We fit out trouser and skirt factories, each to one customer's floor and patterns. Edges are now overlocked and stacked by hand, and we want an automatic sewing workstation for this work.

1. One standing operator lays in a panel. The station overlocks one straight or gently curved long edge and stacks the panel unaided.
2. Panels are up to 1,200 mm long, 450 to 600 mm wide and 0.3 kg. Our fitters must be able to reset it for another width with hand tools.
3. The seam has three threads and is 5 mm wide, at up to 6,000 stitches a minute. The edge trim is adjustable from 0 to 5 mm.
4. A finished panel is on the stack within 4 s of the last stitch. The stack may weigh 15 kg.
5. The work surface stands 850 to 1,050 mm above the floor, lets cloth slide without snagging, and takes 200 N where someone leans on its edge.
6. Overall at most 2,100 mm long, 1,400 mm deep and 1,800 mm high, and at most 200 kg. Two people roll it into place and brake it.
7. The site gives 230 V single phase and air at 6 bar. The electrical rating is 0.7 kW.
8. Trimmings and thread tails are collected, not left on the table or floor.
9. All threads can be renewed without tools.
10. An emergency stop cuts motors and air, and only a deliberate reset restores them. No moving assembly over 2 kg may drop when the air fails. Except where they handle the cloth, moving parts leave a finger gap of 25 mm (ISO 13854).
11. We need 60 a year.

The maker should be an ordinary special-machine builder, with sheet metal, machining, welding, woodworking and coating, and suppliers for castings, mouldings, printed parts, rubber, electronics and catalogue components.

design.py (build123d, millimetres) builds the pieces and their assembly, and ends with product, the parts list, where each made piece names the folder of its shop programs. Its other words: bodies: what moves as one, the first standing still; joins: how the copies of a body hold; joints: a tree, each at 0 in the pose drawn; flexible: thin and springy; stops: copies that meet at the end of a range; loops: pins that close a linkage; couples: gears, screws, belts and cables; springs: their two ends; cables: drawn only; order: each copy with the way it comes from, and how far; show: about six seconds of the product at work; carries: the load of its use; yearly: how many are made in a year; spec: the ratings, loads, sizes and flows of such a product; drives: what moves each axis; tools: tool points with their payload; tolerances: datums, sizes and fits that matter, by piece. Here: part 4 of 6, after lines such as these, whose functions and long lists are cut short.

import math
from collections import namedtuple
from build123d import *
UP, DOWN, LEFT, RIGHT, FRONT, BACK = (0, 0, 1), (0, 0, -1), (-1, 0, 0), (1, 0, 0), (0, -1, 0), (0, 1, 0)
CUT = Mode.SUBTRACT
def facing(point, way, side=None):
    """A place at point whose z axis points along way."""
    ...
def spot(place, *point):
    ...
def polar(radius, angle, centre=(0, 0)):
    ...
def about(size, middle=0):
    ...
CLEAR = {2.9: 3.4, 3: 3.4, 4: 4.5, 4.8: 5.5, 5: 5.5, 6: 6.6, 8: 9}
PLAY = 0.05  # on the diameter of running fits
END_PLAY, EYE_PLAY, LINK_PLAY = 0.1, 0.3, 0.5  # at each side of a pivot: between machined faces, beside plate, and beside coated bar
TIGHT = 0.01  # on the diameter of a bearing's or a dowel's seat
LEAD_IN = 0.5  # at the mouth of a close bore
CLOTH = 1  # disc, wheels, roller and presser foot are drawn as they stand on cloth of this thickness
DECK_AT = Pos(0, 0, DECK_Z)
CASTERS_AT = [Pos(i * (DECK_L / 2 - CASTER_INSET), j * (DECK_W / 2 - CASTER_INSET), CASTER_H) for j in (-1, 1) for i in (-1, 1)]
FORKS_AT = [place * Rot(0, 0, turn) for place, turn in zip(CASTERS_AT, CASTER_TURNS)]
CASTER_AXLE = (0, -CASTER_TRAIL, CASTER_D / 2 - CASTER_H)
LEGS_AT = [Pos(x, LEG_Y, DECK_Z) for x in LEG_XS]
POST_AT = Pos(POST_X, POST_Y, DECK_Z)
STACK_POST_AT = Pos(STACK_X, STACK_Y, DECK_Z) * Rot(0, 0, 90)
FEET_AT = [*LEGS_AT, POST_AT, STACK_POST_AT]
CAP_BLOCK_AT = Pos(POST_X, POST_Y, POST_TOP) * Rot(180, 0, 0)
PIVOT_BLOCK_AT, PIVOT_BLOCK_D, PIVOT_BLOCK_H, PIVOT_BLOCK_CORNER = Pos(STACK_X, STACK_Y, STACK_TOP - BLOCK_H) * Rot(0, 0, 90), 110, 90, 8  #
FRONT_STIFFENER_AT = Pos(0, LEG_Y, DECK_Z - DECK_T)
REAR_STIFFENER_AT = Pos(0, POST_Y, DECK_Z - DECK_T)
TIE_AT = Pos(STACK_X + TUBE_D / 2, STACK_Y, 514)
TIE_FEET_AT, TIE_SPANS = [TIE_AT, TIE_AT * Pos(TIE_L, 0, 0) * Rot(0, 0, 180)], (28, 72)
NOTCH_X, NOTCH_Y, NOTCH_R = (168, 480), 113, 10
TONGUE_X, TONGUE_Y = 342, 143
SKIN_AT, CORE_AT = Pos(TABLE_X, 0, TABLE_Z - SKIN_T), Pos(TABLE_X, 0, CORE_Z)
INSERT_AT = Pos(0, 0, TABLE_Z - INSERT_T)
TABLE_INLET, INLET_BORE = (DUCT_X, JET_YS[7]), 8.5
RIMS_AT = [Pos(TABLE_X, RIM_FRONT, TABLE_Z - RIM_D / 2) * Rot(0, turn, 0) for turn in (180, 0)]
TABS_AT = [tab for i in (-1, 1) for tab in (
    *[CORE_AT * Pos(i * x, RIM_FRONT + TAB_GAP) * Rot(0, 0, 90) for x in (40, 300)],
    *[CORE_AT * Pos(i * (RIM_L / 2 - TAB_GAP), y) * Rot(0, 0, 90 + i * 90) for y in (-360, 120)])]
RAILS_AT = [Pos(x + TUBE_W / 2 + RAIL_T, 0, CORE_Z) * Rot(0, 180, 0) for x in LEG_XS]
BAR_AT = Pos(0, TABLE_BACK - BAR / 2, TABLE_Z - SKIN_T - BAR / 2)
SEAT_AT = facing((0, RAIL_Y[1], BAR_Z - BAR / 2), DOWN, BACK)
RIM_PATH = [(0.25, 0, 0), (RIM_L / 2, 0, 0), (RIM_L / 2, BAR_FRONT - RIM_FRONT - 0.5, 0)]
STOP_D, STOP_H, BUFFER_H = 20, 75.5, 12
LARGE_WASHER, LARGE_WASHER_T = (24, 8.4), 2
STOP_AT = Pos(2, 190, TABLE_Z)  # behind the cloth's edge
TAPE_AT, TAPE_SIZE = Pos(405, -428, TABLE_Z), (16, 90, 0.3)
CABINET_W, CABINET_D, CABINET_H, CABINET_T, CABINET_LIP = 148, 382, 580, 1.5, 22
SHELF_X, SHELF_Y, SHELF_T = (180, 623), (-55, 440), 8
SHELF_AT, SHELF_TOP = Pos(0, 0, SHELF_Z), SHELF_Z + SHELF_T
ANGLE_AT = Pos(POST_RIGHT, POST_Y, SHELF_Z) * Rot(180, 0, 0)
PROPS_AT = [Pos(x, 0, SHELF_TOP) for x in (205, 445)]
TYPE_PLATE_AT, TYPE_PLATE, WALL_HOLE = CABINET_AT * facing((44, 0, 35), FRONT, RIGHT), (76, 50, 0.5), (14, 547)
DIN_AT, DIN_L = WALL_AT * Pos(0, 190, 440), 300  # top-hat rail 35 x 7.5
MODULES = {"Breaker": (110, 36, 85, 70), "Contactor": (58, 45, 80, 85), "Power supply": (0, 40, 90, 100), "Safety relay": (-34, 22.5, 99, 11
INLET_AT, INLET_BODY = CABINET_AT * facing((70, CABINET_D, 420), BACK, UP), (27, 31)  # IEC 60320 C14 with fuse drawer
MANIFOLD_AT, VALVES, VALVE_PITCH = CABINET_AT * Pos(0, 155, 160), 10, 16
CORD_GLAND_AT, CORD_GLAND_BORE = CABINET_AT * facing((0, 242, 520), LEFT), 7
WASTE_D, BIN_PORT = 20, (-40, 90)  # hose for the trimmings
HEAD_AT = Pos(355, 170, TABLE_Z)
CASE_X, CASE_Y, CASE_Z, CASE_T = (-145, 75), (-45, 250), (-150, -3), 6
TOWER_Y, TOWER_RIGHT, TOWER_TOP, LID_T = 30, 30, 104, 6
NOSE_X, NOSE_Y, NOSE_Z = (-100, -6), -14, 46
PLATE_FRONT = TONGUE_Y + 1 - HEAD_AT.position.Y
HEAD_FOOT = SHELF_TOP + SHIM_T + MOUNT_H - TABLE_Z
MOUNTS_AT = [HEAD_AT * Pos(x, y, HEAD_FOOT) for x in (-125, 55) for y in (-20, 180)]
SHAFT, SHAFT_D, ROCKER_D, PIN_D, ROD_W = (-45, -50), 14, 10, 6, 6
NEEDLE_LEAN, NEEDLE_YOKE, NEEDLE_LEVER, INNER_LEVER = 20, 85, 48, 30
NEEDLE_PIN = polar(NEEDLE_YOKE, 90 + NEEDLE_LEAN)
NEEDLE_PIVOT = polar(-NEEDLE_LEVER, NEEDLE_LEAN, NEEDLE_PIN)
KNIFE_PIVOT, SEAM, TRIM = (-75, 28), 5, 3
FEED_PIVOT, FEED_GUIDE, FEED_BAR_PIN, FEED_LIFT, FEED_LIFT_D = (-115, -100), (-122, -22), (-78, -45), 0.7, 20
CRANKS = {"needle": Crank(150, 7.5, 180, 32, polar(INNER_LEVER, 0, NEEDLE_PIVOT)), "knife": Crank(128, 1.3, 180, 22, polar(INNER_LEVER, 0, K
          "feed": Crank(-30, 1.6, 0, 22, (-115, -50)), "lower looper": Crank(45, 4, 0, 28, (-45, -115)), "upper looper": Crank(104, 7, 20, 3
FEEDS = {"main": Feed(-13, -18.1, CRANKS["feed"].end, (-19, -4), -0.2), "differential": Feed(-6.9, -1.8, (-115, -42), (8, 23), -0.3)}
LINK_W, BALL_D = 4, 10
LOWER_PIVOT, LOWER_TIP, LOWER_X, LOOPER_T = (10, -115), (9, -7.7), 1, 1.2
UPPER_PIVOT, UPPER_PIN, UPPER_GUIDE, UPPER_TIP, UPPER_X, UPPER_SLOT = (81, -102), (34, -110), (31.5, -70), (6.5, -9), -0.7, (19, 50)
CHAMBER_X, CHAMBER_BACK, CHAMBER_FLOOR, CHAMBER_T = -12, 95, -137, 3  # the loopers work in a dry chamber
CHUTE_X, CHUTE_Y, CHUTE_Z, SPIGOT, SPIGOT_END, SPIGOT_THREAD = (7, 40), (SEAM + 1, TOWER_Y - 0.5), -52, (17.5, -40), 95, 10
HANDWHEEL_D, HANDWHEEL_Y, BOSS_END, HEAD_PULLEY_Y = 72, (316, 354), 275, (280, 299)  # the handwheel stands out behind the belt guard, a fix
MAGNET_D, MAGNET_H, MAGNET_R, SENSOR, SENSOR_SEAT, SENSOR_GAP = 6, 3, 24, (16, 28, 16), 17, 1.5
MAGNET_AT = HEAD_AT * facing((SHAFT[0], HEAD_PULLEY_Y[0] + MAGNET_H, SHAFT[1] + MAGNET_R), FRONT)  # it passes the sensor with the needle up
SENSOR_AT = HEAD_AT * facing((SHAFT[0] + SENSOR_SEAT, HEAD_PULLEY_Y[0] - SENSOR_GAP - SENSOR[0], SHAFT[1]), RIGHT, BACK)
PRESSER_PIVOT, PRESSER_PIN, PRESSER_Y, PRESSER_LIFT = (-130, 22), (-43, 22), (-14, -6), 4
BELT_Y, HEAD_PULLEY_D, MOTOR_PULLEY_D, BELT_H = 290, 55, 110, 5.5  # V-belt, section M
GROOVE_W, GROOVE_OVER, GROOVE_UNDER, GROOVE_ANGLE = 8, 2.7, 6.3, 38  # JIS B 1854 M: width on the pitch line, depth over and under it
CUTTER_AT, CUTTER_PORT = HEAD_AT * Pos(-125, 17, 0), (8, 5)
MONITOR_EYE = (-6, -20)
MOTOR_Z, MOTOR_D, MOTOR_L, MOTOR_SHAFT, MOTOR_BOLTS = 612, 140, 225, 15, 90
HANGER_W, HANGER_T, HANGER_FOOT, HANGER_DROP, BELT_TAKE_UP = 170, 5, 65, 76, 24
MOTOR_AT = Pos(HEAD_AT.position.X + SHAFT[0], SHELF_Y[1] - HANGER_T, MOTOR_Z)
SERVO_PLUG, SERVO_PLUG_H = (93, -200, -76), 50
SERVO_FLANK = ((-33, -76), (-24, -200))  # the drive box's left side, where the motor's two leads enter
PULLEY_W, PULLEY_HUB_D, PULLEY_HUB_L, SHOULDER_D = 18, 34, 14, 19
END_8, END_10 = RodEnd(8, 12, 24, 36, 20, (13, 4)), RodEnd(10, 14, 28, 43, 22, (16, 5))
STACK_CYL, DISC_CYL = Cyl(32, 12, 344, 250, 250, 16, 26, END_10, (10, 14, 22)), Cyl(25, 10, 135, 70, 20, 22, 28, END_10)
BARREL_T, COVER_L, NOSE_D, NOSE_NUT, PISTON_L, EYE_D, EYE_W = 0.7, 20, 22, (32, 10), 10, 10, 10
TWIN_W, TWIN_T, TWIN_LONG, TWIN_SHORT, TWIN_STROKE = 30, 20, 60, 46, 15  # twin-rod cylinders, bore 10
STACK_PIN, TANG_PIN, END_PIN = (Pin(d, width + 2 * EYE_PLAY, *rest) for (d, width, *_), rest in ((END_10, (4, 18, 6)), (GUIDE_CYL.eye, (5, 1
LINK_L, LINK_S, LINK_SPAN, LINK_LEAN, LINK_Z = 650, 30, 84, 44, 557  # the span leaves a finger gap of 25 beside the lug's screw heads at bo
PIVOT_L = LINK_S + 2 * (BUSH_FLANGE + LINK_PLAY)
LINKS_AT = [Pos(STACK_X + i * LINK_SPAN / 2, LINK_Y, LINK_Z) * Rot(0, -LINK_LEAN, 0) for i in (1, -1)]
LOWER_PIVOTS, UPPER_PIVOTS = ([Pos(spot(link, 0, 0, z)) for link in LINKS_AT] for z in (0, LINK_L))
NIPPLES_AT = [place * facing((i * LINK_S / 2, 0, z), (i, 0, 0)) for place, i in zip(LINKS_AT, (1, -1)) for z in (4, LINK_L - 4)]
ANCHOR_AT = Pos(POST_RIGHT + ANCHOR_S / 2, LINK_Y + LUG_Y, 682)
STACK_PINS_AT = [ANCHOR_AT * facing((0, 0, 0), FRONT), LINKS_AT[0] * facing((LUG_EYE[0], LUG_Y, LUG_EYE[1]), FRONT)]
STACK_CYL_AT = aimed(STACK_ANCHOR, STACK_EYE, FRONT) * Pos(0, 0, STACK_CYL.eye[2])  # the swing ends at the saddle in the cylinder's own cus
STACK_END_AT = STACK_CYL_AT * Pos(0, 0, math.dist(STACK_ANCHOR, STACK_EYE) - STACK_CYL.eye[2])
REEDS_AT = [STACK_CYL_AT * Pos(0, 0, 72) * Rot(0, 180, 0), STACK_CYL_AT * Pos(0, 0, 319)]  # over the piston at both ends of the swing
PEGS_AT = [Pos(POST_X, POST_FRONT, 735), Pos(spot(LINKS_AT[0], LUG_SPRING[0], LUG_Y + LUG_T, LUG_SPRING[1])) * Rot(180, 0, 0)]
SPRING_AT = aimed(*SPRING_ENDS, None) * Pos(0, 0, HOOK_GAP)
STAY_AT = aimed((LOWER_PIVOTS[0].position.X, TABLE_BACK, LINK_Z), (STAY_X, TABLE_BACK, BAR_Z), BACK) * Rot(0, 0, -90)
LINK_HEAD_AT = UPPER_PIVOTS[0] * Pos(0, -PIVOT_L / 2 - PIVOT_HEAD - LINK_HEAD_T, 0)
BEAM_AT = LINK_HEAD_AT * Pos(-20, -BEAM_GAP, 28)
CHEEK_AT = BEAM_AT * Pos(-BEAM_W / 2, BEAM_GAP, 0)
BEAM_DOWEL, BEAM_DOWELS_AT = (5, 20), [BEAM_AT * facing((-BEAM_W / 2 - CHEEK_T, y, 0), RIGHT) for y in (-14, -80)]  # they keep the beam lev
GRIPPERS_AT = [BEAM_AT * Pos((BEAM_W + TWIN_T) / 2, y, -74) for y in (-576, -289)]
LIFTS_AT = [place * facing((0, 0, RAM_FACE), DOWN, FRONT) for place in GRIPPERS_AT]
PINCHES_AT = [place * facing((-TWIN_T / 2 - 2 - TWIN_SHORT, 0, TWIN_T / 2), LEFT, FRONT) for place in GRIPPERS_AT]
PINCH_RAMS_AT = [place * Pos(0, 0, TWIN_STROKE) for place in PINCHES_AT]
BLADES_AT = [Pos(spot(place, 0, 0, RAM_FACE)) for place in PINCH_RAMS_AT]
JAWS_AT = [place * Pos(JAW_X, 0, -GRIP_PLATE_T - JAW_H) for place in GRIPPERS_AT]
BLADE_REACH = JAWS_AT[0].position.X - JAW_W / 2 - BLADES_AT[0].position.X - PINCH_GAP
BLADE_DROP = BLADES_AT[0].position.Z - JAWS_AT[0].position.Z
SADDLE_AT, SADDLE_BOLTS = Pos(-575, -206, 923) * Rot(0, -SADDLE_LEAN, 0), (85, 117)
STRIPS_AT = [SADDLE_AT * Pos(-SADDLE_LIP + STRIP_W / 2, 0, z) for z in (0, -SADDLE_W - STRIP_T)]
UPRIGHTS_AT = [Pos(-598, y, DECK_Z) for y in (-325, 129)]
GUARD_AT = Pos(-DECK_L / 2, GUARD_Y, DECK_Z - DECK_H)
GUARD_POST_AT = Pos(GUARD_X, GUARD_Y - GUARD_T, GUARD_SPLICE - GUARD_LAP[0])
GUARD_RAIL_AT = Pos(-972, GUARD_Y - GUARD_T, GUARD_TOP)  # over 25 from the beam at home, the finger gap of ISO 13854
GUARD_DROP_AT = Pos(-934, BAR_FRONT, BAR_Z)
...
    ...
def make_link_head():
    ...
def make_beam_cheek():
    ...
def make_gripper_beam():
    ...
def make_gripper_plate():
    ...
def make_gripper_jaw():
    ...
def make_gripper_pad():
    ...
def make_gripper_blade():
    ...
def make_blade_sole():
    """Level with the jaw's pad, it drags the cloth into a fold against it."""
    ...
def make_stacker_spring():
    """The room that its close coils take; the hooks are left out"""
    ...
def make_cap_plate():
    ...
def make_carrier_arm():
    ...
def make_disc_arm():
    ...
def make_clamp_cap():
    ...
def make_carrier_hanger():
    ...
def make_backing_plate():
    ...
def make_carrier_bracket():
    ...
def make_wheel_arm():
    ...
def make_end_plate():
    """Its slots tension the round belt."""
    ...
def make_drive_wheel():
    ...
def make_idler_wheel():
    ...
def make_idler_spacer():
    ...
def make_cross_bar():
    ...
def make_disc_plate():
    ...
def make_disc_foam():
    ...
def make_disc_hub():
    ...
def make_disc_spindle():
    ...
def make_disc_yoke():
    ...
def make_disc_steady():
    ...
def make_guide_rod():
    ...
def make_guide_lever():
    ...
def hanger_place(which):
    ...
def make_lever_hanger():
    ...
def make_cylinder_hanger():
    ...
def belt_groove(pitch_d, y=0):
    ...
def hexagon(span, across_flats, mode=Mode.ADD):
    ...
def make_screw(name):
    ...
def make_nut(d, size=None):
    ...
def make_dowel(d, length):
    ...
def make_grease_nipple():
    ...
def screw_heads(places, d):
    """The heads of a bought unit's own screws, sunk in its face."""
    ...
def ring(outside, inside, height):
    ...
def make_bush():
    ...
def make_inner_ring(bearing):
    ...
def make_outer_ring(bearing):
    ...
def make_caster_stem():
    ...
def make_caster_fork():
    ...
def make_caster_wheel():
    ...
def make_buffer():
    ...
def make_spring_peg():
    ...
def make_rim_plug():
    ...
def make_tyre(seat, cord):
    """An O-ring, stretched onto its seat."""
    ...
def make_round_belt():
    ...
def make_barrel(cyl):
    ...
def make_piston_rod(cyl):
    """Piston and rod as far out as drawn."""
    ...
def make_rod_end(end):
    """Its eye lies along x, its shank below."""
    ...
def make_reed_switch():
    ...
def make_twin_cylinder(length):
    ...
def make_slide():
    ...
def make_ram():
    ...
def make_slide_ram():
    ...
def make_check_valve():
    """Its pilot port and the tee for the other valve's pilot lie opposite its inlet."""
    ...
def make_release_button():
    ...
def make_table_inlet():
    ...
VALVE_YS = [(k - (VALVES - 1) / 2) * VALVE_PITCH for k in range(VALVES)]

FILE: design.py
def make_manifold():
    with BuildPart() as part:
        block((-4, 0), about(194), about(24))
        block((-22, 0), about(VALVES * VALVE_PITCH + 4), about(64))
        bore("x", (-4, 0), CLEAR[5], (-90, 0), (90, 0))
        bore("y", about(VALVES * VALVE_PITCH + 4), 8, (-12, -20))
    return part.part


def make_valve_bank():
    with BuildPart() as part:
        block((-26, -22), about(VALVES * VALVE_PITCH), about(60))
        for y in VALVE_YS:
            slab("y", about(VALVE_PITCH - 1, y), [(-26, -30), (-50, -30), (-50, 28), (-54, 28), (-54, 78, 4), (-26, 78)])
        rod("x", (-60, -50), 9, *[(y, z) for y in VALVE_YS for z in (-18, -4)])
    return part.part


def make_port_regulator():
    with BuildPart() as part:
        block((-44, -26), about(VALVE_PITCH - 1), (-53, -30))
        rod("x", (-58, -44), 11, (0, -43))
    return part.part


def make_dump_valve():
    with BuildPart() as part:
        slab("y", (-28, 0), rectangle((-30, -1), (-18, 12), 2))
        block((-25, -6), (-24, -4), (-44, -18))  # coil
        bore("y", (-28, 0), 8, (-12, 6))
    return part.part


def make_air_block():
    with BuildPart() as part:
        block((-4, 0), about(110), about(20))
        slab("y", about(78), [(0, -28), (-38, -28, 3), (-38, -6), (-52, -6, 3), (-52, 24, 3), (0, 24)])
        rod("x", (-66, -52), 16, (-18, 9))  # knob of the table's regulator
        bore("x", (-4, 0), CLEAR[5], (-48, 0), (48, 0))
    return part.part


def make_filter():
    with BuildPart() as part:
        block((0, 3), about(80), about(24))
        slab("z", about(44), rectangle((3, 54), about(42), 5))
        turned([(0, -128), (6, -128), (6, -116), (19, -116, 12), (19, -22), (0, -22)], Pos(32, 0, 0))
        rod("x", (54, 66), 36)  # gauge
        bore("x", (0, 3), CLEAR[5], (-33, 0), (33, 0))
        bore("y", about(42), 8, (32, 0))
        bore("z", (12, 22), 30, (32, 0))
    return part.part


def make_regulator_knob():
    with BuildPart() as part:
        turned([(0, 13), (15, 13), (15, 22), (19, 22), (19, 44), (16, 48), (15, 82, 4), (0, 82)], Pos(32, 0, 0))
    return part.part


def make_eye_bolt():
    with BuildPart() as part:
        turned([(0, -RIVET_L), (2.5, -RIVET_L), (2.5, 0), (8, 0), (8, 4), (4, 8), (0, 8)])
        with Locations(facing((0, 0, 26), BACK, RIGHT)):
            Torus(HOOK_R, HOOK_WIRE / 2)
    return part.part


def make_blow_gun():
    r = HOOK_WIRE / 2
    with BuildPart() as part:
        turned([(0, -65), (3, -65), (4.5, -48), (6, -48), (7.5, -5), (8.5, 57, 3), (0, 57)], facing((0, 0, -26), RIGHT))
        slab("y", about(14), [(-4, -28), (48, -28), (43, -48, 8), (54, -124, 3), (27, -124, 3), (22, -84), (2, -90), (2, -85), (20, -77), (17, -50, 6), (0, -46, 3)])
        slab("y", about(5), [(8, -22), (26, -22), (17, 2, 14), (0, 11, 8), (-9, 5, 3), (-9, -3), (-r - 1, -3), (-r - 1, r), (r + 1, r), (9, -8, 6)])
        slab("y", about(9), [(-9, -30), (-1, -34), (-12, -82, 3), (-24, -87), (-25, -83), (-19, -79)])  # trigger
        rod("z", (COUPLING[2], -122), 10, COUPLING[:2])
    return part.part


def make_hose_coupling():
    with BuildPart() as part:
        rod("z", (-COUPLING_L, 0), 11)
        for span in ((-14, 0), (-30, -17)):
            hexagon(span, 14)
    return part.part


def make_waste_bin():
    with BuildPart() as part:
        for wall, mode in ((0, Mode.ADD), (2, CUT)):
            loft([outline(Plane.XY.offset(z), rectangle((x + wall, 30 - wall), (24 + wall, 150 - wall), 24 - wall)) for x, z in ((-110, wall - 350), (-135, -wall))], mode=mode)
        slab("x", about(90), [(0, 34), (0, -4), (26, -4), (26, 0), (4, 0), (4, 34)])
        bore("y", (0, 4), CLEAR[5], (-35, 22), (35, 22))
        bore("z", (-2, 0), 12, (-100, 60))
        bore("z", (-2, 0), WASTE_D + 1, BIN_PORT)
    return part.part


# ---------------------------------------------------------------- bought: motors, sensors, switchgear

def make_servo_motor():
    r = MOTOR_D / 2
    with BuildPart() as part:
        turned([(0, -MOTOR_L), (r, -MOTOR_L, 10), (r, 75 - MOTOR_L), (r - 6, 75 - MOTOR_L), (r - 6, -10), (20, -10), (20, 3), (0, 3)], facing((0, 0, 0), BACK))
        slab("y", (-12, 0), rectangle(about(118), about(118), 12))
        block(about(50), (-148, -90), (-r + 2, -50))
        for radius in (12, 24, 36):  # vents in the fan cover
            for turn in range(0, 360, 90):
                revolve(outline(Plane(facing((0, -MOTOR_L, 0), BACK) * Rot(0, 0, turn + 8) * Rot(90, 0, 0)), rectangle((radius, radius + 6), (0, 4))), Axis.Y, 74, mode=CUT)
        turned(rectangle((50, 56), (-MOTOR_L - 2, -MOTOR_L)), facing((0, 0, 0), BACK))  # ring and boss of the fan cover
        rod("y", (-MOTOR_L - 2, -MOTOR_L), 18)
        bore("y", (-130, -30), 60)
        bore("y", (-170, 3), MOTOR_SHAFT + PLAY)
        holes(seen_from(MOTOR_AT, "Motor bolt"), 6, HANGER_T + 12)
    return part.part


def make_servo_rotor():
    end = BELT_Y + HEAD_AT.position.Y - MOTOR_AT.position.Y + PULLEY_W / 2 + PULLEY_HUB_L
    with BuildPart() as part:
        rod("y", (-169, end), MOTOR_SHAFT - TIGHT)
        chamfer(part.edges().group_by(Axis.Y)[-1], LEAD_IN)
        rod("y", (3 + END_PLAY, end - PULLEY_W - PULLEY_HUB_L), SHOULDER_D)
        rod("y", (-129.9, -30.1), 59)
        block(about(MOTOR_SHAFT), (end - 25, end), (MOTOR_SHAFT / 2 - 1, MOTOR_SHAFT), CUT)
    return part.part


def make_servo_drive():
    with BuildPart() as part:
        slab("y", (-220, -90), [(*SERVO_FLANK[0], 3), (14, -72), (16, -90), (128, -80, 4), (145, -279, 4), (2, -291, 4), (-2, -262), (-8, -262), SERVO_FLANK[1]])
        block(about(40), (-145, -95), (-80, 2 - MOTOR_D / 2))
        block((82, 130), (-222, -220), (-190, -178))
        block(about(24, SERVO_PLUG[0]), about(24, SERVO_PLUG[1]), (-88, SERVO_PLUG[2]))  # signal socket
        screw_heads(seats(Location(), [(-1, -220, -220), (79, -220, -224), (37, -220, -148), (88, -222, -184)], FRONT), 6)
    return part.part


def make_drive_boot():
    with BuildPart() as part:
        turned([(4, 0), (7, 0), (7, 8), (5, 22), (4, 22)])
    return part.part


def make_servo_plug():
    with BuildPart() as part:
        slab("y", about(22), [(-11, 0), (11, 0), (11, 22), (2, SERVO_PLUG_H, 3), (-13, SERVO_PLUG_H, 3), (-11, 22)])
    return part.part


def make_stepper():
    with BuildPart() as part:
        slab("y", (-BRACKET_T - STEPPER_L, -BRACKET_T), rectangle(about(STEPPER_S), about(STEPPER_S), 5))
        rod("y", (-BRACKET_T, -1), STEPPER_PILOT)
        block((-STEPPER_S / 2 - 9, 0), (-BRACKET_T - STEPPER_L + 2, -28), (-10, 9))  # socket
        screw_heads(seats(Location(), [(x, -BRACKET_T - STEPPER_L, z) for x in about(STEPPER_BOLTS) for z in about(STEPPER_BOLTS)], FRONT), 4)
        bore("y", (-34, -10), 20)
        bore("y", (-39, 0), STEPPER_SHAFT + PLAY)
        holes(seen_from(AXLE_AT, "Stepper screw"), 3, BRACKET_T + 4.5)
    return part.part


def make_stepper_rotor():
    with BuildPart() as part:
        rod("y", (-38, 24), STEPPER_SHAFT - TIGHT)
        rod("y", (-33.9, -10.1), 19.6)
        block(about(STEPPER_SHAFT), (3, 24), (STEPPER_SHAFT / 2 - 0.5, STEPPER_SHAFT), CUT)
    return part.part


def make_stepper_driver():
    with BuildPart() as part:
        block((0, 1), about(88), about(20))
        block((0, 24), about(70), about(56))
        bore("x", (0, 1), CLEAR[3], (-40, 0), (40, 0))
    return part.part


def make_din_rail():
    with BuildPart() as part:
        slab("y", about(DIN_L), [(0, -13.5), (6.5, -13.5), (6.5, -17.5), (7.5, -17.5), (7.5, -12.5), (1, -12.5), (1, 12.5), (7.5, 12.5), (7.5, 17.5), (6.5, 17.5), (6.5, 13.5), (0, 13.5)])
        clearance(DIN_AT, "Gear screw")
    return part.part


def make_module(name):
    """A unit that clips on the top-hat rail."""
    _, width, height, depth = MODULES[name]
    upper = [(7.5, 17.6), (6.4, 17.6), (6.4, 17), (4.5, 17.6), (4.5, 19), (7.5, 19), (7.5, height / 2), (0.7 * depth, height / 2), (0.7 * depth, 22), (depth, 22)]
    with BuildPart() as part:
        slab("y", about(width), upper + [(x, -z) for x, z in upper[::-1]])
    return part.part


def make_mains_inlet():
    with BuildPart() as part:
        slab("z", (0, 1), rectangle(about(50), about(34), 6))
        slab("z", (-24, 4), rectangle(about(INLET_BODY[0]), about(INLET_BODY[1]), 2))
        slab("z", (-12, 4), rectangle(about(24), about(16, 5), 2), CUT)
        bore("z", (0, 1), CLEAR[3], (-20, 0), (20, 0))
    return part.part


def make_main_switch():
    with BuildPart() as part:
        block((-4, 0), about(130), about(20))
        slab("y", about(102), rectangle((-26, 0), about(52), 3))
        block((-30, -26), about(44), about(24))
        for y in about(102):  # the lid's seam
            block((-26, -4), about(1, y), about(0.6, 14), CUT)
        block((-26, -25.5), about(102), about(0.6, 14), CUT)
        screw_heads([facing((-10, -51, 20), FRONT)], 5)
        bore("x", (-4, 0), CLEAR[5], (-58, 0), (58, 0))
    return part.part


def make_grommet(hole, wall):
    """Its lips fold as it goes in, and are drawn low"""
    r, lip = hole / 2, hole / 2 + 0.8
    with BuildPart() as part:
        turned([(r - 3, -2), (lip, -2), (lip, 0), (r, 0), (r, wall), (lip, wall), (lip, wall + 2), (r - 3, wall + 2)])
    return part.part


def make_photocell():
    with BuildPart() as part:
        slab("y", (-12, 0), rectangle(about(30), (-22, 5), 1.5))
        bore("y", (-12, 0), CLEAR[3], (-9, 0), (9, 0))
    return part.part


def make_amplifier():
    with BuildPart() as part:
        slab("z", (0, AMPLIFIER[2]), rectangle(about(AMPLIFIER[0]), about(AMPLIFIER[1]), 1.5))
        clearance(AMPLIFIER_AT, "Amplifier screw")
    return part.part


def make_lead_clip():
    with BuildPart() as part:
        slab("y", about(14), [(-8, 0), (-8, -10, 2), (CLIP_EYE[0] + 5, -10, 4), (CLIP_EYE[0] + 5, 0)])
        bore("y", about(14), 4, CLIP_EYE)
        bore("z", (-10, 0), 6)
    return part.part


def make_p_clip():
    with BuildPart() as part:
        slab("x", about(8), rectangle((0, 8), (P_CLIP_EYE[1] - 4, 4), 2))
        bore("x", about(8), 3.2, P_CLIP_EYE)
        bore("y", (0, 8), 3)
    return part.part


def make_needle_sensor():
    with BuildPart() as part:
        slab("z", (0, SENSOR[2]), rectangle((0, SENSOR[0]), about(SENSOR[1]), 2))
        clearance(SENSOR_AT, "Sensor screw")
    return part.part


def make_magnet():
    with BuildPart() as part:
        rod("z", (0, MAGNET_H), MAGNET_D)
    return part.part


def make_type_plate():
    with BuildPart() as part:
        slab("z", (0, TYPE_PLATE[2]), rectangle(about(TYPE_PLATE[0]), about(TYPE_PLATE[1]), 2))
    return part.part


def make_cable_tie(screwed=False):
    with BuildPart() as part:
        block((TIE_TAB - 6, 6) if screwed else about(19), about(19), (0, TIE_MOUNT_T))
        rod("x", about(4), TIE_BORE + 2.4, (0, TIE_RISE))
        bore("x", about(4), TIE_BORE, (0, TIE_RISE))
        if screwed:
            clearance(BEAM_TIE_AT, "Beam tie screw")
    return part.part


def make_reflector():
    with BuildPart() as part:
        block(about(TAPE_SIZE[0]), about(TAPE_SIZE[1]), (0, TAPE_SIZE[2]))
    return part.part


def make_thread_monitor():
    with BuildPart() as part:
        slab("y", (-12, 0), rectangle(about(15), (-24, 7), 4))
        bore("y", (-12, 0), CLEAR[3])
        bore("x", about(15), 3, MONITOR_EYE)
    return part.part


def make_motor_plug():
    with BuildPart() as part:
        block((-3, 0), about(16), (0, 27))
        slab("y", about(16), rectangle((-24, 0), (-28, 6), 2))
        clearance(PLUG_AT, "Plug screw")
    return part.part


def make_chain_cutter():
    with BuildPart() as part:
        block(about(26), about(22), (0, 14))
        block((13, 30), about(10), (0, 3))
        bore("y", (-11, 0), 6, (-3, 7))
        bore("x", (-13, 4), 8, (0, 7))
        bore("z", (9, 14), 4, CUTTER_PORT)
        clearance(CUTTER_AT, "Cutter screw")
    return part.part


def make_display():
    with BuildPart() as part:
        block(about(DISPLAY[0]), about(DISPLAY[1]), (-18, BOX_T + 0.5))
        block(about(16), about(DISPLAY[1] + 20), (-DISPLAY_BOSS - 2, -DISPLAY_BOSS))
        clearance(DISPLAY_AT, "Display screw")
    return part.part


def make_stop_switch():
    with BuildPart() as part:
        turned([(0, -30), (10, -30), (10, -9), (BUTTON_D / 2, -9), (BUTTON_D / 2, BOX_T + 1), (14.5, BOX_T + 1), (13, 10), (0, 10)])
    return part.part


def make_stop_button():
    with BuildPart() as part:
        turned([(0, 10), (10, 10), (10, 13), (16, 13), (16, 22, 6), (0, 23)])
    return part.part


def make_reset_button():
    with BuildPart() as part:
        turned([(0, -20), (RESET_D / 2, -20), (RESET_D / 2, 0), (8, 0), (7.5, 2), (4.5, 2), (4.5, 4, 1), (0, 4)])
    return part.part


def make_gland(d, length, lead, *centres):
    """Its seal grips a lead at each of the centres."""
    with BuildPart() as part:
        turned([(0, -length), (d / 2, -length), (d / 2, 0), (d / 2 + 2.5, 0), (d / 2 + 2.5, GLAND_H, 3), (0, GLAND_H)])
        hexagon((0, 4), d + 6)
        bore("z", (-length, GLAND_H), lead, *centres)
    return part.part


def make_gland_nut(d):
    return make_nut(d, (d + 6, GLAND_NUT_H))

def make_cone_dish():
    with BuildPart() as part:
        turned([(0, -CONE_TUBE - 8), (3, -CONE_TUBE - 8), (3, 0), (9, 0), (9, DISH_H - 2), (DISH_D / 2 - 6, DISH_H - 2), (DISH_D / 2, DISH_H + 3), (DISH_D / 2 - 1, DISH_H + 4), (DISH_D / 2 - 7, DISH_H), (5, DISH_H), (5, 120), (0, 120)])
    return part.part


def make_thread_cone():
    with BuildPart() as part:
        turned([(28, 0), (CONE_D / 2, 0, 3), (CONE_TOP_D / 2, CONE_H, 4), (6, CONE_H), (6, 60)])
    return part.part


# ---------------------------------------------------------------- bought: three-thread overlock head

def eccentric(name):
    return polar(CRANKS[name].throw, CRANKS[name].angle, SHAFT)


def inset(span):
    return span[0] + CASE_T, span[1] - CASE_T


def pin(centre, start, end):
    """A headed pin along y, with end play for the eye that it carries."""
    rod("y", (start, end), PIN_D, centre)
    rod("y", (end, end + math.copysign(1.5, end - start)), PIN_D + 3, centre)


def make_head_case():
    (left, right), (bottom, top), wall = CASE_X, CASE_Z, CASE_T
    with BuildPart() as part:
        slab("z", (bottom, TOWER_TOP), rectangle(CASE_X, CASE_Y, 12))
        slab("y", CASE_Y, [(left, bottom), (right, bottom), (right, top), (TOWER_RIGHT, top), (TOWER_RIGHT, 50, 10), (5, TOWER_TOP), (left, TOWER_TOP)], Mode.INTERSECT)
        block(CASE_X, (CASE_Y[0], TOWER_Y), (top, TOWER_TOP), CUT)
        slab("y", (NOSE_Y, TOWER_Y), [(NOSE_X[0], NOSE_Z, 10), (NOSE_X[1], NOSE_Z, 6), (NOSE_X[1], TOWER_TOP), (NOSE_X[0], TOWER_TOP)])
        slab("z", (bottom, top - wall), rectangle(inset(CASE_X), inset(CASE_Y), 6), CUT)
        block(inset(CASE_X), (CASE_Y[0] + wall, TOWER_Y), (top - wall, top), CUT)  # feed chamber
        slab("y", (TOWER_Y + wall, CASE_Y[1] - wall), [(left + wall, top - wall), (TOWER_RIGHT - wall, top - wall), (TOWER_RIGHT - wall, 48), (-1, TOWER_TOP), (left + wall, TOWER_TOP)], CUT)
        block(inset(NOSE_X), (NOSE_Y + wall, TOWER_Y), (NOSE_Z + 10, TOWER_TOP), CUT)
        block((left, -100), (TOWER_Y - wall, TOWER_Y + wall), (-112, top))  # web for the feed rocker and guide
        rod("y", (PRESSER_Y[1] + END_PLAY, TOWER_Y), 14, PRESSER_PIVOT)
        pin(PRESSER_PIVOT, 0, PRESSER_Y[0] - END_PLAY)
        block((CHAMBER_X - CHAMBER_T, right - wall), (CASE_Y[0] + wall, CHAMBER_BACK + CHAMBER_T), (CHAMBER_FLOOR - CHAMBER_T, top - wall))  # looper chamber
        block((CHAMBER_X - CHAMBER_T, TOWER_RIGHT), (TOWER_Y, CHAMBER_BACK + CHAMBER_T), (top - wall, top))
        block((CHAMBER_X, right - wall), (CASE_Y[0] + wall, CHAMBER_BACK), (CHAMBER_FLOOR, top - wall), CUT)
        block((CHAMBER_X + 4, right - 17), (CASE_Y[0], CASE_Y[0] + wall), (-120, top), CUT)  # opening for threading
        block((TONGUE_X - HEAD_AT.position.X - 1, right), (CASE_Y[0], PLATE_FRONT), (top - 1, top), CUT)  # room under the insert's tongue
        rod("y", (CASE_Y[1], BOSS_END), HANDWHEEL_D, SHAFT)
        block((SHAFT[0] + SENSOR_SEAT, SHAFT[0] + HANDWHEEL_D / 2), (SENSOR_AT.position.Y - HEAD_AT.position.Y - 1, BOSS_END), about(SENSOR[1] + 1, SHAFT[1]), CUT)
        rod("x", (CHAMBER_X, UPPER_X - 1.5 - END_PLAY), 12, UPPER_GUIDE)
        rod("x", (CHAMBER_X, UPPER_X + 3), PIN_D, UPPER_GUIDE)
        bore("x", (right - wall, right), WASTE_D, SPIGOT)
        bore("y", (CASE_Y[0], BOSS_END), SHAFT_D + 6, SHAFT)
        bore("y", (TOWER_Y, CASE_Y[1]), ROCKER_D + PLAY, NEEDLE_PIVOT, KNIFE_PIVOT)
        bore("y", (CASE_Y[0], TOWER_Y + wall), ROCKER_D + PLAY, FEED_PIVOT)
        bore("y", (0, TOWER_Y + wall), ROCKER_D + PLAY, FEED_GUIDE)
        bore("x", CASE_X, ROCKER_D + PLAY, LOWER_PIVOT, UPPER_PIVOT)
        holes([Rot(0, -NEEDLE_LEAN, 0) * Pos(0, 0, 65)], PIN_D + PLAY, 25)
        tapped(HEAD_AT, "Hold-down bracket screw", "Monitor bar screw", "Sensor screw", through=3)
        tapped(HEAD_AT, "Bond screw", through=1, which=slice(3, 4))
    return part.part


def make_looper_cover():
    """It swings down to the front once the table's insert is out; drawn shut and fixed"""
    (left, right), front = (CHAMBER_X, CASE_X[1] - 13), CASE_Y[0] - 3
    with BuildPart() as part:
        slab("y", (front, CASE_Y[0]), rectangle((left, right), (-126, CASE_Z[1] - 1), 3))
        rod("x", (left + 6, right - 6), 6, (front, -123))  # hinge
        block(about(24, (left + right) / 2), (front - 6, front), (-22, -18))  # grip
    return part.part


def make_waste_chute():
    """It takes the strip from under the knife to the ejector on its spigot."""
    with BuildPart() as part:
        block(CHUTE_X, CHUTE_Y, (CHUTE_Z, CASE_Z[1]))
        rod("x", (CHUTE_X[1], SPIGOT_END), WASTE_D, SPIGOT)
        block((CHUTE_X[0] + 1, CHUTE_X[1] - 1), (CHUTE_Y[0] + 1, CHUTE_Y[1] - 1), (CHUTE_Z + 1, CASE_Z[1]), CUT)
        bore("x", (CHUTE_X[1] - 1, SPIGOT_END), WASTE_D - 4, SPIGOT)
    return part.part


def make_oil_pan():
    feet = [spot(HEAD_AT.inverse() * place, 0, 0, 0)[:2] for place in MOUNTS_AT]
    with BuildPart() as part:
        slab("z", (HEAD_FOOT, CASE_Z[0]), rectangle(CASE_X, CASE_Y, 12))
        slab("z", (HEAD_FOOT + 4, CASE_Z[0]), rectangle(inset(CASE_X), inset(CASE_Y), 6), CUT)
        rod("z", (HEAD_FOOT, CASE_Z[0] - 3), 20, *feet)
        rod("z", (HEAD_FOOT, CASE_Z[0] + 50), 36, (SHAFT[0], 210))  # oil pump and filter
        bore("z", (HEAD_FOOT, HEAD_FOOT + 12), 6, *feet)
    return part.part


def make_top_cover():
    with BuildPart() as part:
        slab("z", (TOWER_TOP, TOWER_TOP + LID_T), [(CASE_X[0], TOWER_Y, 6), (NOSE_X[0], TOWER_Y, 6), (NOSE_X[0], NOSE_Y, 6), (NOSE_X[1], NOSE_Y, 6), (NOSE_X[1], TOWER_Y, 5), (5, TOWER_Y, 5), (5, CASE_Y[1], 6), (CASE_X[0], CASE_Y[1], 12)])
        fillet(part.edges().group_by(Axis.Z)[-1], 4)
        turned([(0, 0), (12, 0), (12, 12, 9), (0, 12)], Pos(-80, 150, TOWER_TOP + LID_T))  # oil sight glass
        tapped(HEAD_AT, "Presser plate screw", through=1)
    return part.part


def make_cloth_plate():
    x, y, tongue = [x - HEAD_AT.position.X for x in NOTCH_X], NOTCH_Y - HEAD_AT.position.Y, TONGUE_X - HEAD_AT.position.X - 1
    with BuildPart() as part:
        slab("z", (CASE_Z[1], 0), [(x[0] + 2, y + 2, NOTCH_R), (tongue, y + 2, 5), (tongue, PLATE_FRONT), (-32, PLATE_FRONT), (-32, 3), (-13, 3), (-13, TOWER_Y), (x[0] + 2, TOWER_Y)])
        tapped(HEAD_AT, "Cutter screw", through=1)
    return part.part


def make_infeed_plate():
    with BuildPart() as part:
        block((40, NOTCH_X[1] - HEAD_AT.position.X - 2), (PLATE_FRONT, TOWER_Y), (CASE_Z[1], 0))
        tapped(HEAD_AT, "Fence screw", through=1)
    return part.part


def make_needle_plate():
    span = (CASE_Z[1], 0)
    with BuildPart() as part:
        slab("z", span, [(-32, PLATE_FRONT), (40, PLATE_FRONT), (40, 3), (24, 3), (24, SEAM - PLAY), (6, SEAM - PLAY), (-10, 4), (-10, 2.6), (-1, 1), (2.2, 1), (2.2, -1), (-13, -1), (-13, 3), (-32, 3)])  # with lower knife and stitch finger
        for feed in FEEDS.values():
            block((feed.dog[0] - 4.5, feed.dog[1] + 1), about(5.6, feed.y), span, CUT)
    return part.part


def make_tension():
    with BuildPart() as part:
        turned([(0, 0), (6, 0), (6, 5), (13, 4), (13, 8), (7, 8), (7, 22), (11, 22), (10, 42, 2), (0, 42)])
    return part.part


def make_shaft_bush():
    return ring(SHAFT_D + 6, SHAFT_D + PLAY, CASE_T + 2)


def make_main_shaft():
    groove_r, (front, back), along = HEAD_PULLEY_D / 2 + GROOVE_OVER, HEAD_PULLEY_Y, facing((SHAFT[0], 0, SHAFT[1]), BACK)
    with BuildPart() as part:
        rod("y", (CASE_Y[0], HANDWHEEL_Y[1] - 14), SHAFT_D, SHAFT)
        for name, crank in CRANKS.items():
            x, z = eccentric(name)
            if "looper" in name:
                rod("y", about(10, crank.y), crank.d, (x, z))  # its rod floats on it, and follows the ball
            else:
                r, w = crank.d / 2, ROD_W / 2 + END_PLAY
                turned([(0, -w - 1.5), (r + 2, -w - 1.5), (r + 2, -w), (r, -w), (r, w), (r + 2, w), (r + 2, w + 1.5), (0, w + 1.5)], facing((x, crank.y, z), BACK))
        rod("y", about(6, FEEDS["main"].y), FEED_LIFT_D, (SHAFT[0] - FEED_LIFT, SHAFT[1]))
        rod("y", (165, 177), 40, (SHAFT[0] + 7, SHAFT[1]))  # balance weight
        rod("y", (CASE_Y[1] - CASE_T - 10, CASE_Y[1] - CASE_T - END_PLAY), 24, SHAFT)
        turned([(0, BOSS_END + END_PLAY), (12, BOSS_END + END_PLAY), (12, front), (groove_r, front), (groove_r, back), (0, back)], along)  # pulley
        turned(belt_groove(HEAD_PULLEY_D, BELT_Y), along, CUT)
        holes([HEAD_AT.inverse() * MAGNET_AT], MAGNET_D + PLAY, 0, MAGNET_H + 1)
    return part.part


def make_handwheel():
    """Its rim and face are smooth."""
    r, hub, (front, back) = HANDWHEEL_D / 2, HEAD_PULLEY_Y[1], HANDWHEEL_Y
    with BuildPart() as part:
        turned([(SHAFT_D / 2, hub), (15, hub), (15, front), (r, front, 2), (r, back, 6), (r - 10, back, 3), (r - 16, back - 8, 3), (0, back - 8), (0, back - 14), (SHAFT_D / 2, back - 14)], facing((SHAFT[0], 0, SHAFT[1]), BACK))
    return part.part


def make_con_rod(name):
    crank, centre = CRANKS[name], eccentric(name)
    width = 5 if "looper" in name else ROD_W
    span = about(width, crank.y)
    with BuildPart() as part:
        lever("y", span, centre, 14, crank.end, 8)
        rod("y", span, crank.d + 10, centre)
        rod("y", span, 16 if "looper" in name else 12, crank.end)
        bore("y", span, crank.d + PLAY, centre)
        if "looper" in name:
            with Locations((crank.end[0], crank.y, crank.end[1])):
                Sphere((BALL_D + PLAY) / 2, mode=CUT)
        else:
            bore("y", span, PIN_D + PLAY, crank.end)
    return part.part


def rocker(name, pivot, front):
    """A rock shaft through the tower, with the lever that its connecting rod works."""
    crank, face = CRANKS[name], CRANKS[name].y + ROD_W / 2 + END_PLAY
    rod("y", (front, CASE_Y[1]), ROCKER_D, pivot)
    for span in ((TOWER_Y - 5, TOWER_Y - END_PLAY), (TOWER_Y + CASE_T + END_PLAY, TOWER_Y + CASE_T + 5)):
        rod("y", span, 14, pivot)
    lever("y", (face, face + 6), pivot, 16, crank.end, 12)
    pin(crank.end, face, face - ROD_W - 2 * END_PLAY)


def make_needle_rocker():
    with BuildPart() as part:
        rocker("needle", NEEDLE_PIVOT, 8)
        lever("y", (8, 14), NEEDLE_PIVOT, 14, NEEDLE_PIN, 10)
        rod("y", (-4, 8), 5, NEEDLE_PIN)
    return part.part


def make_needle_bar():
    with BuildPart() as part:
        turned([(0, -2), (0.45, 1), (0.45, 24), (4, 24), (4, 31), (PIN_D / 2, 31), (PIN_D / 2, NEEDLE_YOKE), (0, NEEDLE_YOKE)])  # needle B27, size 90
        block(about(16), (-4, 7.9), about(12, NEEDLE_YOKE))
        lever("y", (-4, 8), (-2.5, NEEDLE_YOKE), 5 + PLAY, (1, NEEDLE_YOKE), 5 + PLAY, CUT)
    return part.part


def make_knife_lever():
    with BuildPart() as part:
        rocker("knife", KNIFE_PIVOT, 9)
        lever("y", (9, 15), KNIFE_PIVOT, 14, (15, 26), 10)
        block((9, 21), (SEAM, 15), (20, 30))
        slab("x", (9, 21), [(SEAM, 3.1), (SEAM + 2, 6), (SEAM + 2, 20), (SEAM, 20)])  # upper knife
    return part.part


def make_feed_rocker():
    main, differential = FEEDS.values()
    w, rod_y = LINK_W / 2 + END_PLAY, about(ROD_W + 2 * END_PLAY, CRANKS["feed"].y)
    with BuildPart() as part:
        rod("y", (CASE_Y[0], TOWER_Y + CASE_T), ROCKER_D, FEED_PIVOT)
        for span in ((CASE_Y[0] + CASE_T + END_PLAY, -35), (20, TOWER_Y - CASE_T - END_PLAY)):
            rod("y", span, 16, FEED_PIVOT)
        lever("y", (rod_y[1], main.link - w), FEED_PIVOT, 16, main.pin, 12)
        pin(main.pin, rod_y[1], rod_y[0])
        pin(main.pin, main.link - w, main.link + w)
        lever("y", (differential.link + w, 6), FEED_PIVOT, 16, differential.pin, 12)
        pin(differential.pin, differential.link + w, differential.link - w)
    return part.part


def make_feed_link(name):
    feed = FEEDS[name]
    with BuildPart() as part:
        lever("y", about(LINK_W, feed.link), feed.pin, 12, FEED_BAR_PIN, 12)
        bore("y", about(LINK_W, feed.link), PIN_D + PLAY, feed.pin, FEED_BAR_PIN)
    return part.part


def make_feed_guide():
    x, z = FEED_GUIDE
    with BuildPart() as part:
        block(about(12, x), (-19, -1), about(16, z))
        block(about(12, x), (-16 - PLAY, -3.9 + PLAY), about(8 + PLAY, z), CUT)
        rod("y", (-1, TOWER_Y - CASE_T - END_PLAY), 12, FEED_GUIDE)
        rod("y", (0, TOWER_Y + CASE_T + END_PLAY), ROCKER_D, FEED_GUIDE)
        rod("y", (TOWER_Y + CASE_T + END_PLAY, TOWER_Y + CASE_T + 2), 14, FEED_GUIDE)
    return part.part


def make_feed_bar(name):
    feed, (low, high) = FEEDS[name], about(8, FEED_GUIDE[1])
    span, side = about(6, feed.y), math.copysign(1, feed.link - feed.y)
    teeth = [(feed.dog[0] + 1.5 * k + dx, feed.top - dz) for k in range(10) for dx, dz in ((0, 0), (1.4, 0.8))]
    with BuildPart() as part:
        slab("y", span, [(-134, low), (-28, low), (-28, -6.5), (feed.dog[1], -6.5), (feed.dog[1], -4.6), (-34, -4.6), (-38, high), (-134, high)])
        slab("y", about(5, feed.y), [(feed.dog[0], -4.6), *teeth, (teeth[-1][0], -4.6)])
        block(about(12, FEED_BAR_PIN[0]), span, (FEED_BAR_PIN[1] - 6, low))
        pin(FEED_BAR_PIN, feed.y, feed.link + side * (LINK_W / 2 + END_PLAY))
        if name == "main":  # the fork that the lift eccentric works
            block((-64, -24), span, (SHAFT[1] - 16, low))
            lever("y", span, (SHAFT[0] - 2, SHAFT[1]), FEED_LIFT_D + PLAY, (SHAFT[0] + 5, SHAFT[1]), FEED_LIFT_D + PLAY, CUT)
    return part.part


def looper_shaft(name, pivot):
    """A rock shaft across the case, with the ball that its rod works."""
    ball = (CRANKS[name].y, CRANKS[name].end[1])
    rod("x", CASE_X, ROCKER_D, pivot)
    for span in ((CASE_X[0] + CASE_T + END_PLAY, CASE_X[0] + 11), (CASE_X[1] - 11, CASE_X[1] - CASE_T - END_PLAY)):
        rod("x", span, 14, pivot)
    lever("x", about(8, SHAFT[0]), pivot, 16, (ball[0] - 12, ball[1]), 9)
    rod("y", (ball[0] - 12, ball[0]), 5, (SHAFT[0], ball[1]))
    with Locations((SHAFT[0], *ball)):
        Sphere(BALL_D / 2)


def make_lower_looper():
    """Its blade passes just behind the needle; take-ups and thread guides are left out"""
    y, z = LOWER_TIP
    with BuildPart() as part:
        looper_shaft("lower looper", LOWER_PIVOT)
        lever("x", (LOWER_X, LOWER_X + 5), LOWER_PIVOT, 16, (y - 18, z - 12), 5)
        slab("x", (LOWER_X, LOWER_X + LOOPER_T), [(y + u, z + v) for u, v in ((0, 0), (-9, -0.5), (-17, -1.6), (-20, -4.3), (-20, -12), (-16, -12), (-15, -4.8), (-9, -2.8), (-3, -1.5))])
        bore("x", (LOWER_X, LOWER_X + LOOPER_T), 0.6, (y - 3.5, z - 0.9))
    return part.part


def make_upper_rocker():
    back, front = about(3 + 2 * END_PLAY, UPPER_X)
    with BuildPart() as part:
        looper_shaft("upper looper", UPPER_PIVOT)
        lever("x", (back - 6, back), UPPER_PIVOT, 16, UPPER_PIN, 12)
        rod("x", (back, front), PIN_D, UPPER_PIN)
        rod("x", (front, front + 1.5), PIN_D + 3, UPPER_PIN)
    return part.part


UPPER_WAY = math.degrees(math.atan2(UPPER_GUIDE[1] - UPPER_PIN[1], UPPER_GUIDE[0] - UPPER_PIN[0]))


def make_upper_looper():
    span, along, (y, z) = about(3, UPPER_X), lambda s: polar(s, UPPER_WAY, UPPER_PIN), UPPER_TIP
    blade = (span[1] - LOOPER_T, span[1])
    with BuildPart() as part:
        lever("x", span, UPPER_PIN, 12, along(UPPER_SLOT[1] + 2), 11)
        slab("x", blade, [(y + u, z + v) for u, v in ((0, 0), (5.5, -0.6), (11.5, -4), (16.5, -13), (27, -47), (21, -47), (13.5, -14), (9.5, -6), (5, -2.4), (2, -1.4))])
        bore("x", blade, 0.6, (y + 3, z - 1))
        lever("x", span, along(UPPER_SLOT[0]), PIN_D + PLAY, along(UPPER_SLOT[1]), PIN_D + PLAY, CUT)
        bore("x", span, PIN_D + PLAY, UPPER_PIN)
    return part.part


def make_presser_arm():
    with BuildPart() as part:
        lever("y", PRESSER_Y, PRESSER_PIVOT, 14, PRESSER_PIN, 13)
        lever("y", PRESSER_Y, PRESSER_PIN, 12, (-22, 6), 7)
        slab("y", (-16, 2), [(-26, CLOTH), (22, CLOTH), (28, 5), (28, 7), (21, 4), (-26, 4)])  # presser foot
        block((-5, 1), about(2), (0, 5), CUT)
        rod("y", (PRESSER_OFFSET - END_8.width / 2 - 1, PRESSER_Y[0]), END_8.d - 0.2, PRESSER_PIN)
        bore("y", PRESSER_Y, PIN_D + PLAY, PRESSER_PIVOT)
    return part.part


# ---------------------------------------------------------------- assembly

BUSHES_AT = [place * facing((0, way[1] * LINK_S / 2, z), way) for place in LINKS_AT for z in (0, LINK_L) for way in (FRONT, BACK)]
SLEEVES_AT = seats(LOWER_PIVOTS, [(0, -PIVOT_L / 2, 0)], BACK) + seats(UPPER_PIVOTS, [(0, PIVOT_L / 2, 0)], FRONT)
PIVOT_WASHERS_AT = [place * Rot(180, 0, 0) for place in SLEEVES_AT]
IDLER_BEARINGS_AT = [WHEELS_AT[1] * Pos(0, 0, k * IDLER_BEARING[2] - WHEEL_W / 2) for k in (0, 1)]
DISC_BEARINGS_AT = [DISC_AT * Pos(0, 0, -k * DISC_BEARING[2]) for k in (2, 1)]
TENSIONS_AT = [HEAD_AT * facing((17.5, y, 77), (54, 0, 25)) for y in (110, 160, 210)]
SHAFT_BUSHES_AT = [HEAD_AT * facing((SHAFT[0], y, SHAFT[1]), way) for y, way in ((CASE_Y[0], BACK), (BOSS_END, FRONT))]
ELBOWS_AT = {kind: [port for name in names for port in PORTS[name]] for kind, names in ELBOWED.items()}
GLAND_NUTS_AT = [place * facing((0, 0, -wall), DOWN) for place, wall in ((GLAND_AT, BOX_T), (CORD_GLAND_AT, CABINET_T), (CONDUIT_AT, SHELF_T + CABINET_T), (LEADS_AT, SHELF_T + CABINET_T))]
CLINCHES_AT = [place for name in CLINCHED for place in behind(name)]


def spread(piece, places):
    return [place * piece for place in places]


def on_collar(pin, place):
    return place * facing((0, 0, pin.collar + pin.length), DOWN)


def on_shank(end, place):
    """Where the lock nut of the rod end at place stands."""
    return place * Pos(0, 0, -end.reach - end.nut[1])


def screws(name):
    return spread(make_screw(name), SCREWS[name].seats)


def washers(name):
    return spread(ring(*WASHED[name][1:]), WASHERS_AT[name])


def nuts(name):
    return spread(make_nut(SCREWS[NUTTED[name]].d), behind(NUTTED[name]))


if __name__ == "__main__":
    assembly = Compound(children=[
        DECK_AT * make_deck(),  # Deck-1
        FRONT_STIFFENER_AT * make_front_stiffener(),  # Front stiffener-1
        REAR_STIFFENER_AT * make_rear_stiffener(),  # Rear stiffener-1
        *spread(make_caster_block(), CASTERS_AT),  # Caster block
        *spread(make_caster_stem(), CASTERS_AT),  # Caster stem
        *spread(make_caster_fork(), FORKS_AT),  # Caster fork
        *spread(make_caster_wheel(), [place * Pos(CASTER_AXLE) for place in FORKS_AT]),  # Caster wheel
        *spread(make_post_block(), [*FEET_AT, CAP_BLOCK_AT]),  # Post block
        PIVOT_BLOCK_AT * make_pivot_block(),  # Pivot block-1
        *spread(make_leg(), LEGS_AT),  # Leg
        POST_AT * make_rear_post(),  # Rear post-1
        STACK_POST_AT * make_stacker_post(),  # Stacker post-1
        TIE_AT * make_tie_bar(),  # Tie bar-1
        TIE_FEET_AT[0] * make_short_tie_foot(),  # Short tie foot-1
        TIE_FEET_AT[1] * make_long_tie_foot(),  # Long tie foot-1
        *spread(ring(RIVET_D, 5, RIVET_L), [place * Pos(0, 0, -RIVET_L) for place in RIVETS_AT]),  # Rivet nut
        *spread(make_table_rail(), RAILS_AT),  # Table rail
        SEAT_AT * make_bar_seat(),  # Bar seat-1
        ANGLE_AT * make_shelf_angle(),  # Shelf angle-1
        ANCHOR_AT * make_cylinder_anchor(),  # Cylinder anchor-1
        SHELF_AT * make_head_shelf(),  # Head shelf-1
        *spread(make_table_prop(), PROPS_AT),  # Table prop
        CORE_AT * make_table_core(),  # Table core-1
        SKIN_AT * make_table_skin(),  # Table skin-1
        INSERT_AT * make_table_insert(),  # Table insert-1
        *spread(make_rim_half(), RIMS_AT),  # Rim half
        RIMS_AT[1] * facing(RIM_PATH[-1], BACK) * make_rim_plug(),  # Rim plug-1
        *spread(make_rim_tab(), TABS_AT),  # Rim tab
        CORE_AT * Pos(*TABLE_INLET) * make_table_inlet(),  # Table air inlet-1
        TAPE_AT * make_reflector(),  # Reflector strip-1
        BAR_AT * make_support_bar(),  # Support bar-1
        STAY_AT * make_stay(),  # Stay-1
        STOP_AT * make_stop_pin(),  # Stop pin-1
        STOP_AT * Pos(0, 0, STOP_H) * make_buffer(),  # Stop buffer-1
        SCREWS["Stop bolt"].seats[0] * Pos(0, 0, -LARGE_WASHER_T) * ring(*LARGE_WASHER, LARGE_WASHER_T),  # Stop washer-1
        *spread(make_saddle_lug(), UPRIGHTS_AT),  # Saddle lug
        *spread(make_saddle_upright(), UPRIGHTS_AT),  # Saddle upright
        SADDLE_AT * make_saddle(),  # Saddle-1
        *spread(make_saddle_strip(), STRIPS_AT),  # Saddle strip
        GUARD_AT * make_guard_foot(),  # Guard foot-1
        GUARD_AT * make_foot_backing(),  # Foot backing-1
        GUARD_AT * make_guard_knee(),  # Guard knee-1
        GUARD_POST_AT * make_guard_post(),  # Guard post-1
        GUARD_RAIL_AT * make_guard_rail(),  # Guard rail-1
        GUARD_DROP_AT * make_guard_drop(),  # Guard drop-1
        LINKS_AT[0] * make_drive_link(),  # Drive link-1
        LINKS_AT[1] * make_guide_link(),  # Guide link-1
        *spread(make_bush(), BUSHES_AT),  # Link bush
        *spread(make_pivot_sleeve(), SLEEVES_AT),  # Pivot sleeve
        *spread(ring(*LARGE_WASHER, LARGE_WASHER_T), PIVOT_WASHERS_AT),  # Pivot washer
        PIVOT_WASHERS_AT[0] * Pos(0, 0, LARGE_WASHER_T) * make_pivot_spacer(),  # Pivot spacer-1
        *spread(make_grease_nipple(), NIPPLES_AT),  # Grease nipple
        LINKS_AT[0] * make_link_lug(),  # Link lug-1
        *spread(make_eye_sleeve(), EYES_AT),  # Eye sleeve
        *spread(make_stacker_sleeve(), [on_collar(STACK_PIN, place) for place in STACK_PINS_AT]),  # Stacker sleeve

        STACK_CYL_AT * make_barrel(STACK_CYL),  # Stacker cylinder-1
        STACK_CYL_AT * make_piston_rod(STACK_CYL),  # Stacker piston rod-1
        STACK_END_AT * make_rod_end(END_10),  # Stacker rod end-1
        *spread(make_reed_switch(), REEDS_AT),  # Reed switch
        *spread(make_check_valve(), PORTS["stacker"]),  # Check valve
        *spread(make_release_button(), [port * Pos(0, 0, CHECK.height) for port in PORTS["stacker"]]),  # Release button
        *spread(make_spring_peg(), PEGS_AT),  # Spring peg
        SPRING_AT * make_stacker_spring(),  # Stacker spring-1
        LINK_HEAD_AT * make_link_head(),  # Link head-1
        CHEEK_AT * make_beam_cheek(),  # Beam cheek-1
        *spread(make_dowel(*BEAM_DOWEL), BEAM_DOWELS_AT),  # Beam dowel
        BEAM_AT * make_gripper_beam(),  # Gripper beam-1
        *spread(make_twin_cylinder(TWIN_LONG), LIFTS_AT),  # Lift cylinder
        *spread(make_ram(), LIFTS_AT),  # Lift ram
        CARRIER_CYL_AT * make_slide(),  # Carrier cylinder-1
        CARRIER_RAM_AT * make_slide_ram(),  # Carrier ram-1
        *spread(make_twin_cylinder(TWIN_SHORT), [*PINCHES_AT, HOLD_CYL_AT]),  # Short cylinder
        *spread(make_ram(), [*PINCH_RAMS_AT, HOLD_CYL_AT]),  # Short ram
        *spread(make_gripper_plate(), GRIPPERS_AT),  # Gripper plate
        *spread(make_gripper_jaw(), JAWS_AT),  # Gripper jaw
        *spread(make_gripper_pad(), JAWS_AT),  # Gripper pad
        *spread(make_gripper_blade(), BLADES_AT),  # Gripper blade
        *spread(make_blade_sole(), [place * Pos(BLADE_REACH, 0, -BLADE_DROP) for place in BLADES_AT]),  # Blade sole
        CAP_AT * make_cap_plate(),  # Cap plate-1
        CARRIER_ARM_AT * make_carrier_arm(),  # Carrier arm-1
        AMPLIFIER_AT * make_amplifier(),  # Photocell amplifier-1
        *spread(make_lead_clip(), CLIPS_AT),  # Lead clip
        HANG_AT * make_carrier_hanger(),  # Carrier hanger-1
        HANG_AT * make_backing_plate(),  # Backing plate-1
        AXLE_AT * make_carrier_bracket(),  # Carrier bracket-1
        AXLE_AT * make_stepper(),  # Stepper motor-1
        AXLE_AT * make_stepper_rotor(),  # Stepper rotor-1
        AXLE_AT * make_wheel_arm(),  # Wheel arm-1
        AXLE_AT * make_end_plate(),  # End plate-1
        WHEELS_AT[0] * make_drive_wheel(),  # Drive wheel-1
        WHEELS_AT[1] * make_idler_wheel(),  # Idler wheel-1
        *spread(make_tyre(TYRE_BORE, TYRE_CORD), WHEELS_AT),  # Carrier tyre
        AXLE_AT * facing((WHEEL_SPAN, 0, 0), BACK) * make_idler_spacer(),  # Idler spacer-1
        *spread(make_inner_ring(IDLER_BEARING), IDLER_BEARINGS_AT),  # Idler inner ring
        *spread(make_outer_ring(IDLER_BEARING), IDLER_BEARINGS_AT),  # Idler outer ring
        AXLE_AT * Pos(WHEEL_SPAN / 2, CORD_Y, 0) * make_round_belt(),  # Round belt-1
        CROSS_AT * make_cross_bar(),  # Cross bar-1
        P_CLIP_AT * make_p_clip(),  # P clip-1
        *spread(make_photocell(), CELLS_AT),  # Photocell
        PLUG_AT * make_motor_plug(),  # Motor plug-1
        DISC_ARM_AT * make_disc_arm(),  # Disc arm-1
        DISC_ARM_AT * make_clamp_cap(),  # Clamp cap-1
        DISC_CYL_AT * make_barrel(DISC_CYL),  # Disc cylinder-1
        DISC_CYL_AT * make_piston_rod(DISC_CYL),  # Disc piston rod-1
        *spread(make_nut(END_10.d, END_10.nut), [YOKE_AT * Pos(0, 0, YOKE_T), on_shank(END_10, STACK_END_AT)]),  # Rod nut
        STEADY_AT * make_disc_steady(),  # Disc steady-1
        *spread(make_nut(NOSE_D, NOSE_NUT), [place * Pos(0, 0, -NOSE_NUT[1]) for place in (STEADY_AT, PRESSER_PLATE_AT)]),  # Nose nut
        YOKE_AT * make_disc_yoke(),  # Disc yoke-1
        YOKE_AT * Pos(-YOKE_REACH, 0, YOKE_T) * make_guide_rod(),  # Guide rod-1
        DISC_AT * make_disc_spindle(),  # Disc spindle-1
        *spread(make_inner_ring(DISC_BEARING), DISC_BEARINGS_AT),  # Disc inner ring
        *spread(make_outer_ring(DISC_BEARING), DISC_BEARINGS_AT),  # Disc outer ring
        DISC_AT * make_disc_hub(),  # Disc hub-1
        DISC_AT * make_disc_plate(),  # Disc plate-1
        DISC_AT * make_disc_foam(),  # Disc foam-1
        hanger_place("lever") * make_lever_hanger(),  # Lever hanger-1
        hanger_place("cylinder") * make_cylinder_hanger(),  # Cylinder hanger-1
        GUIDE_AT * make_guide_lever(),  # Guide lever-1
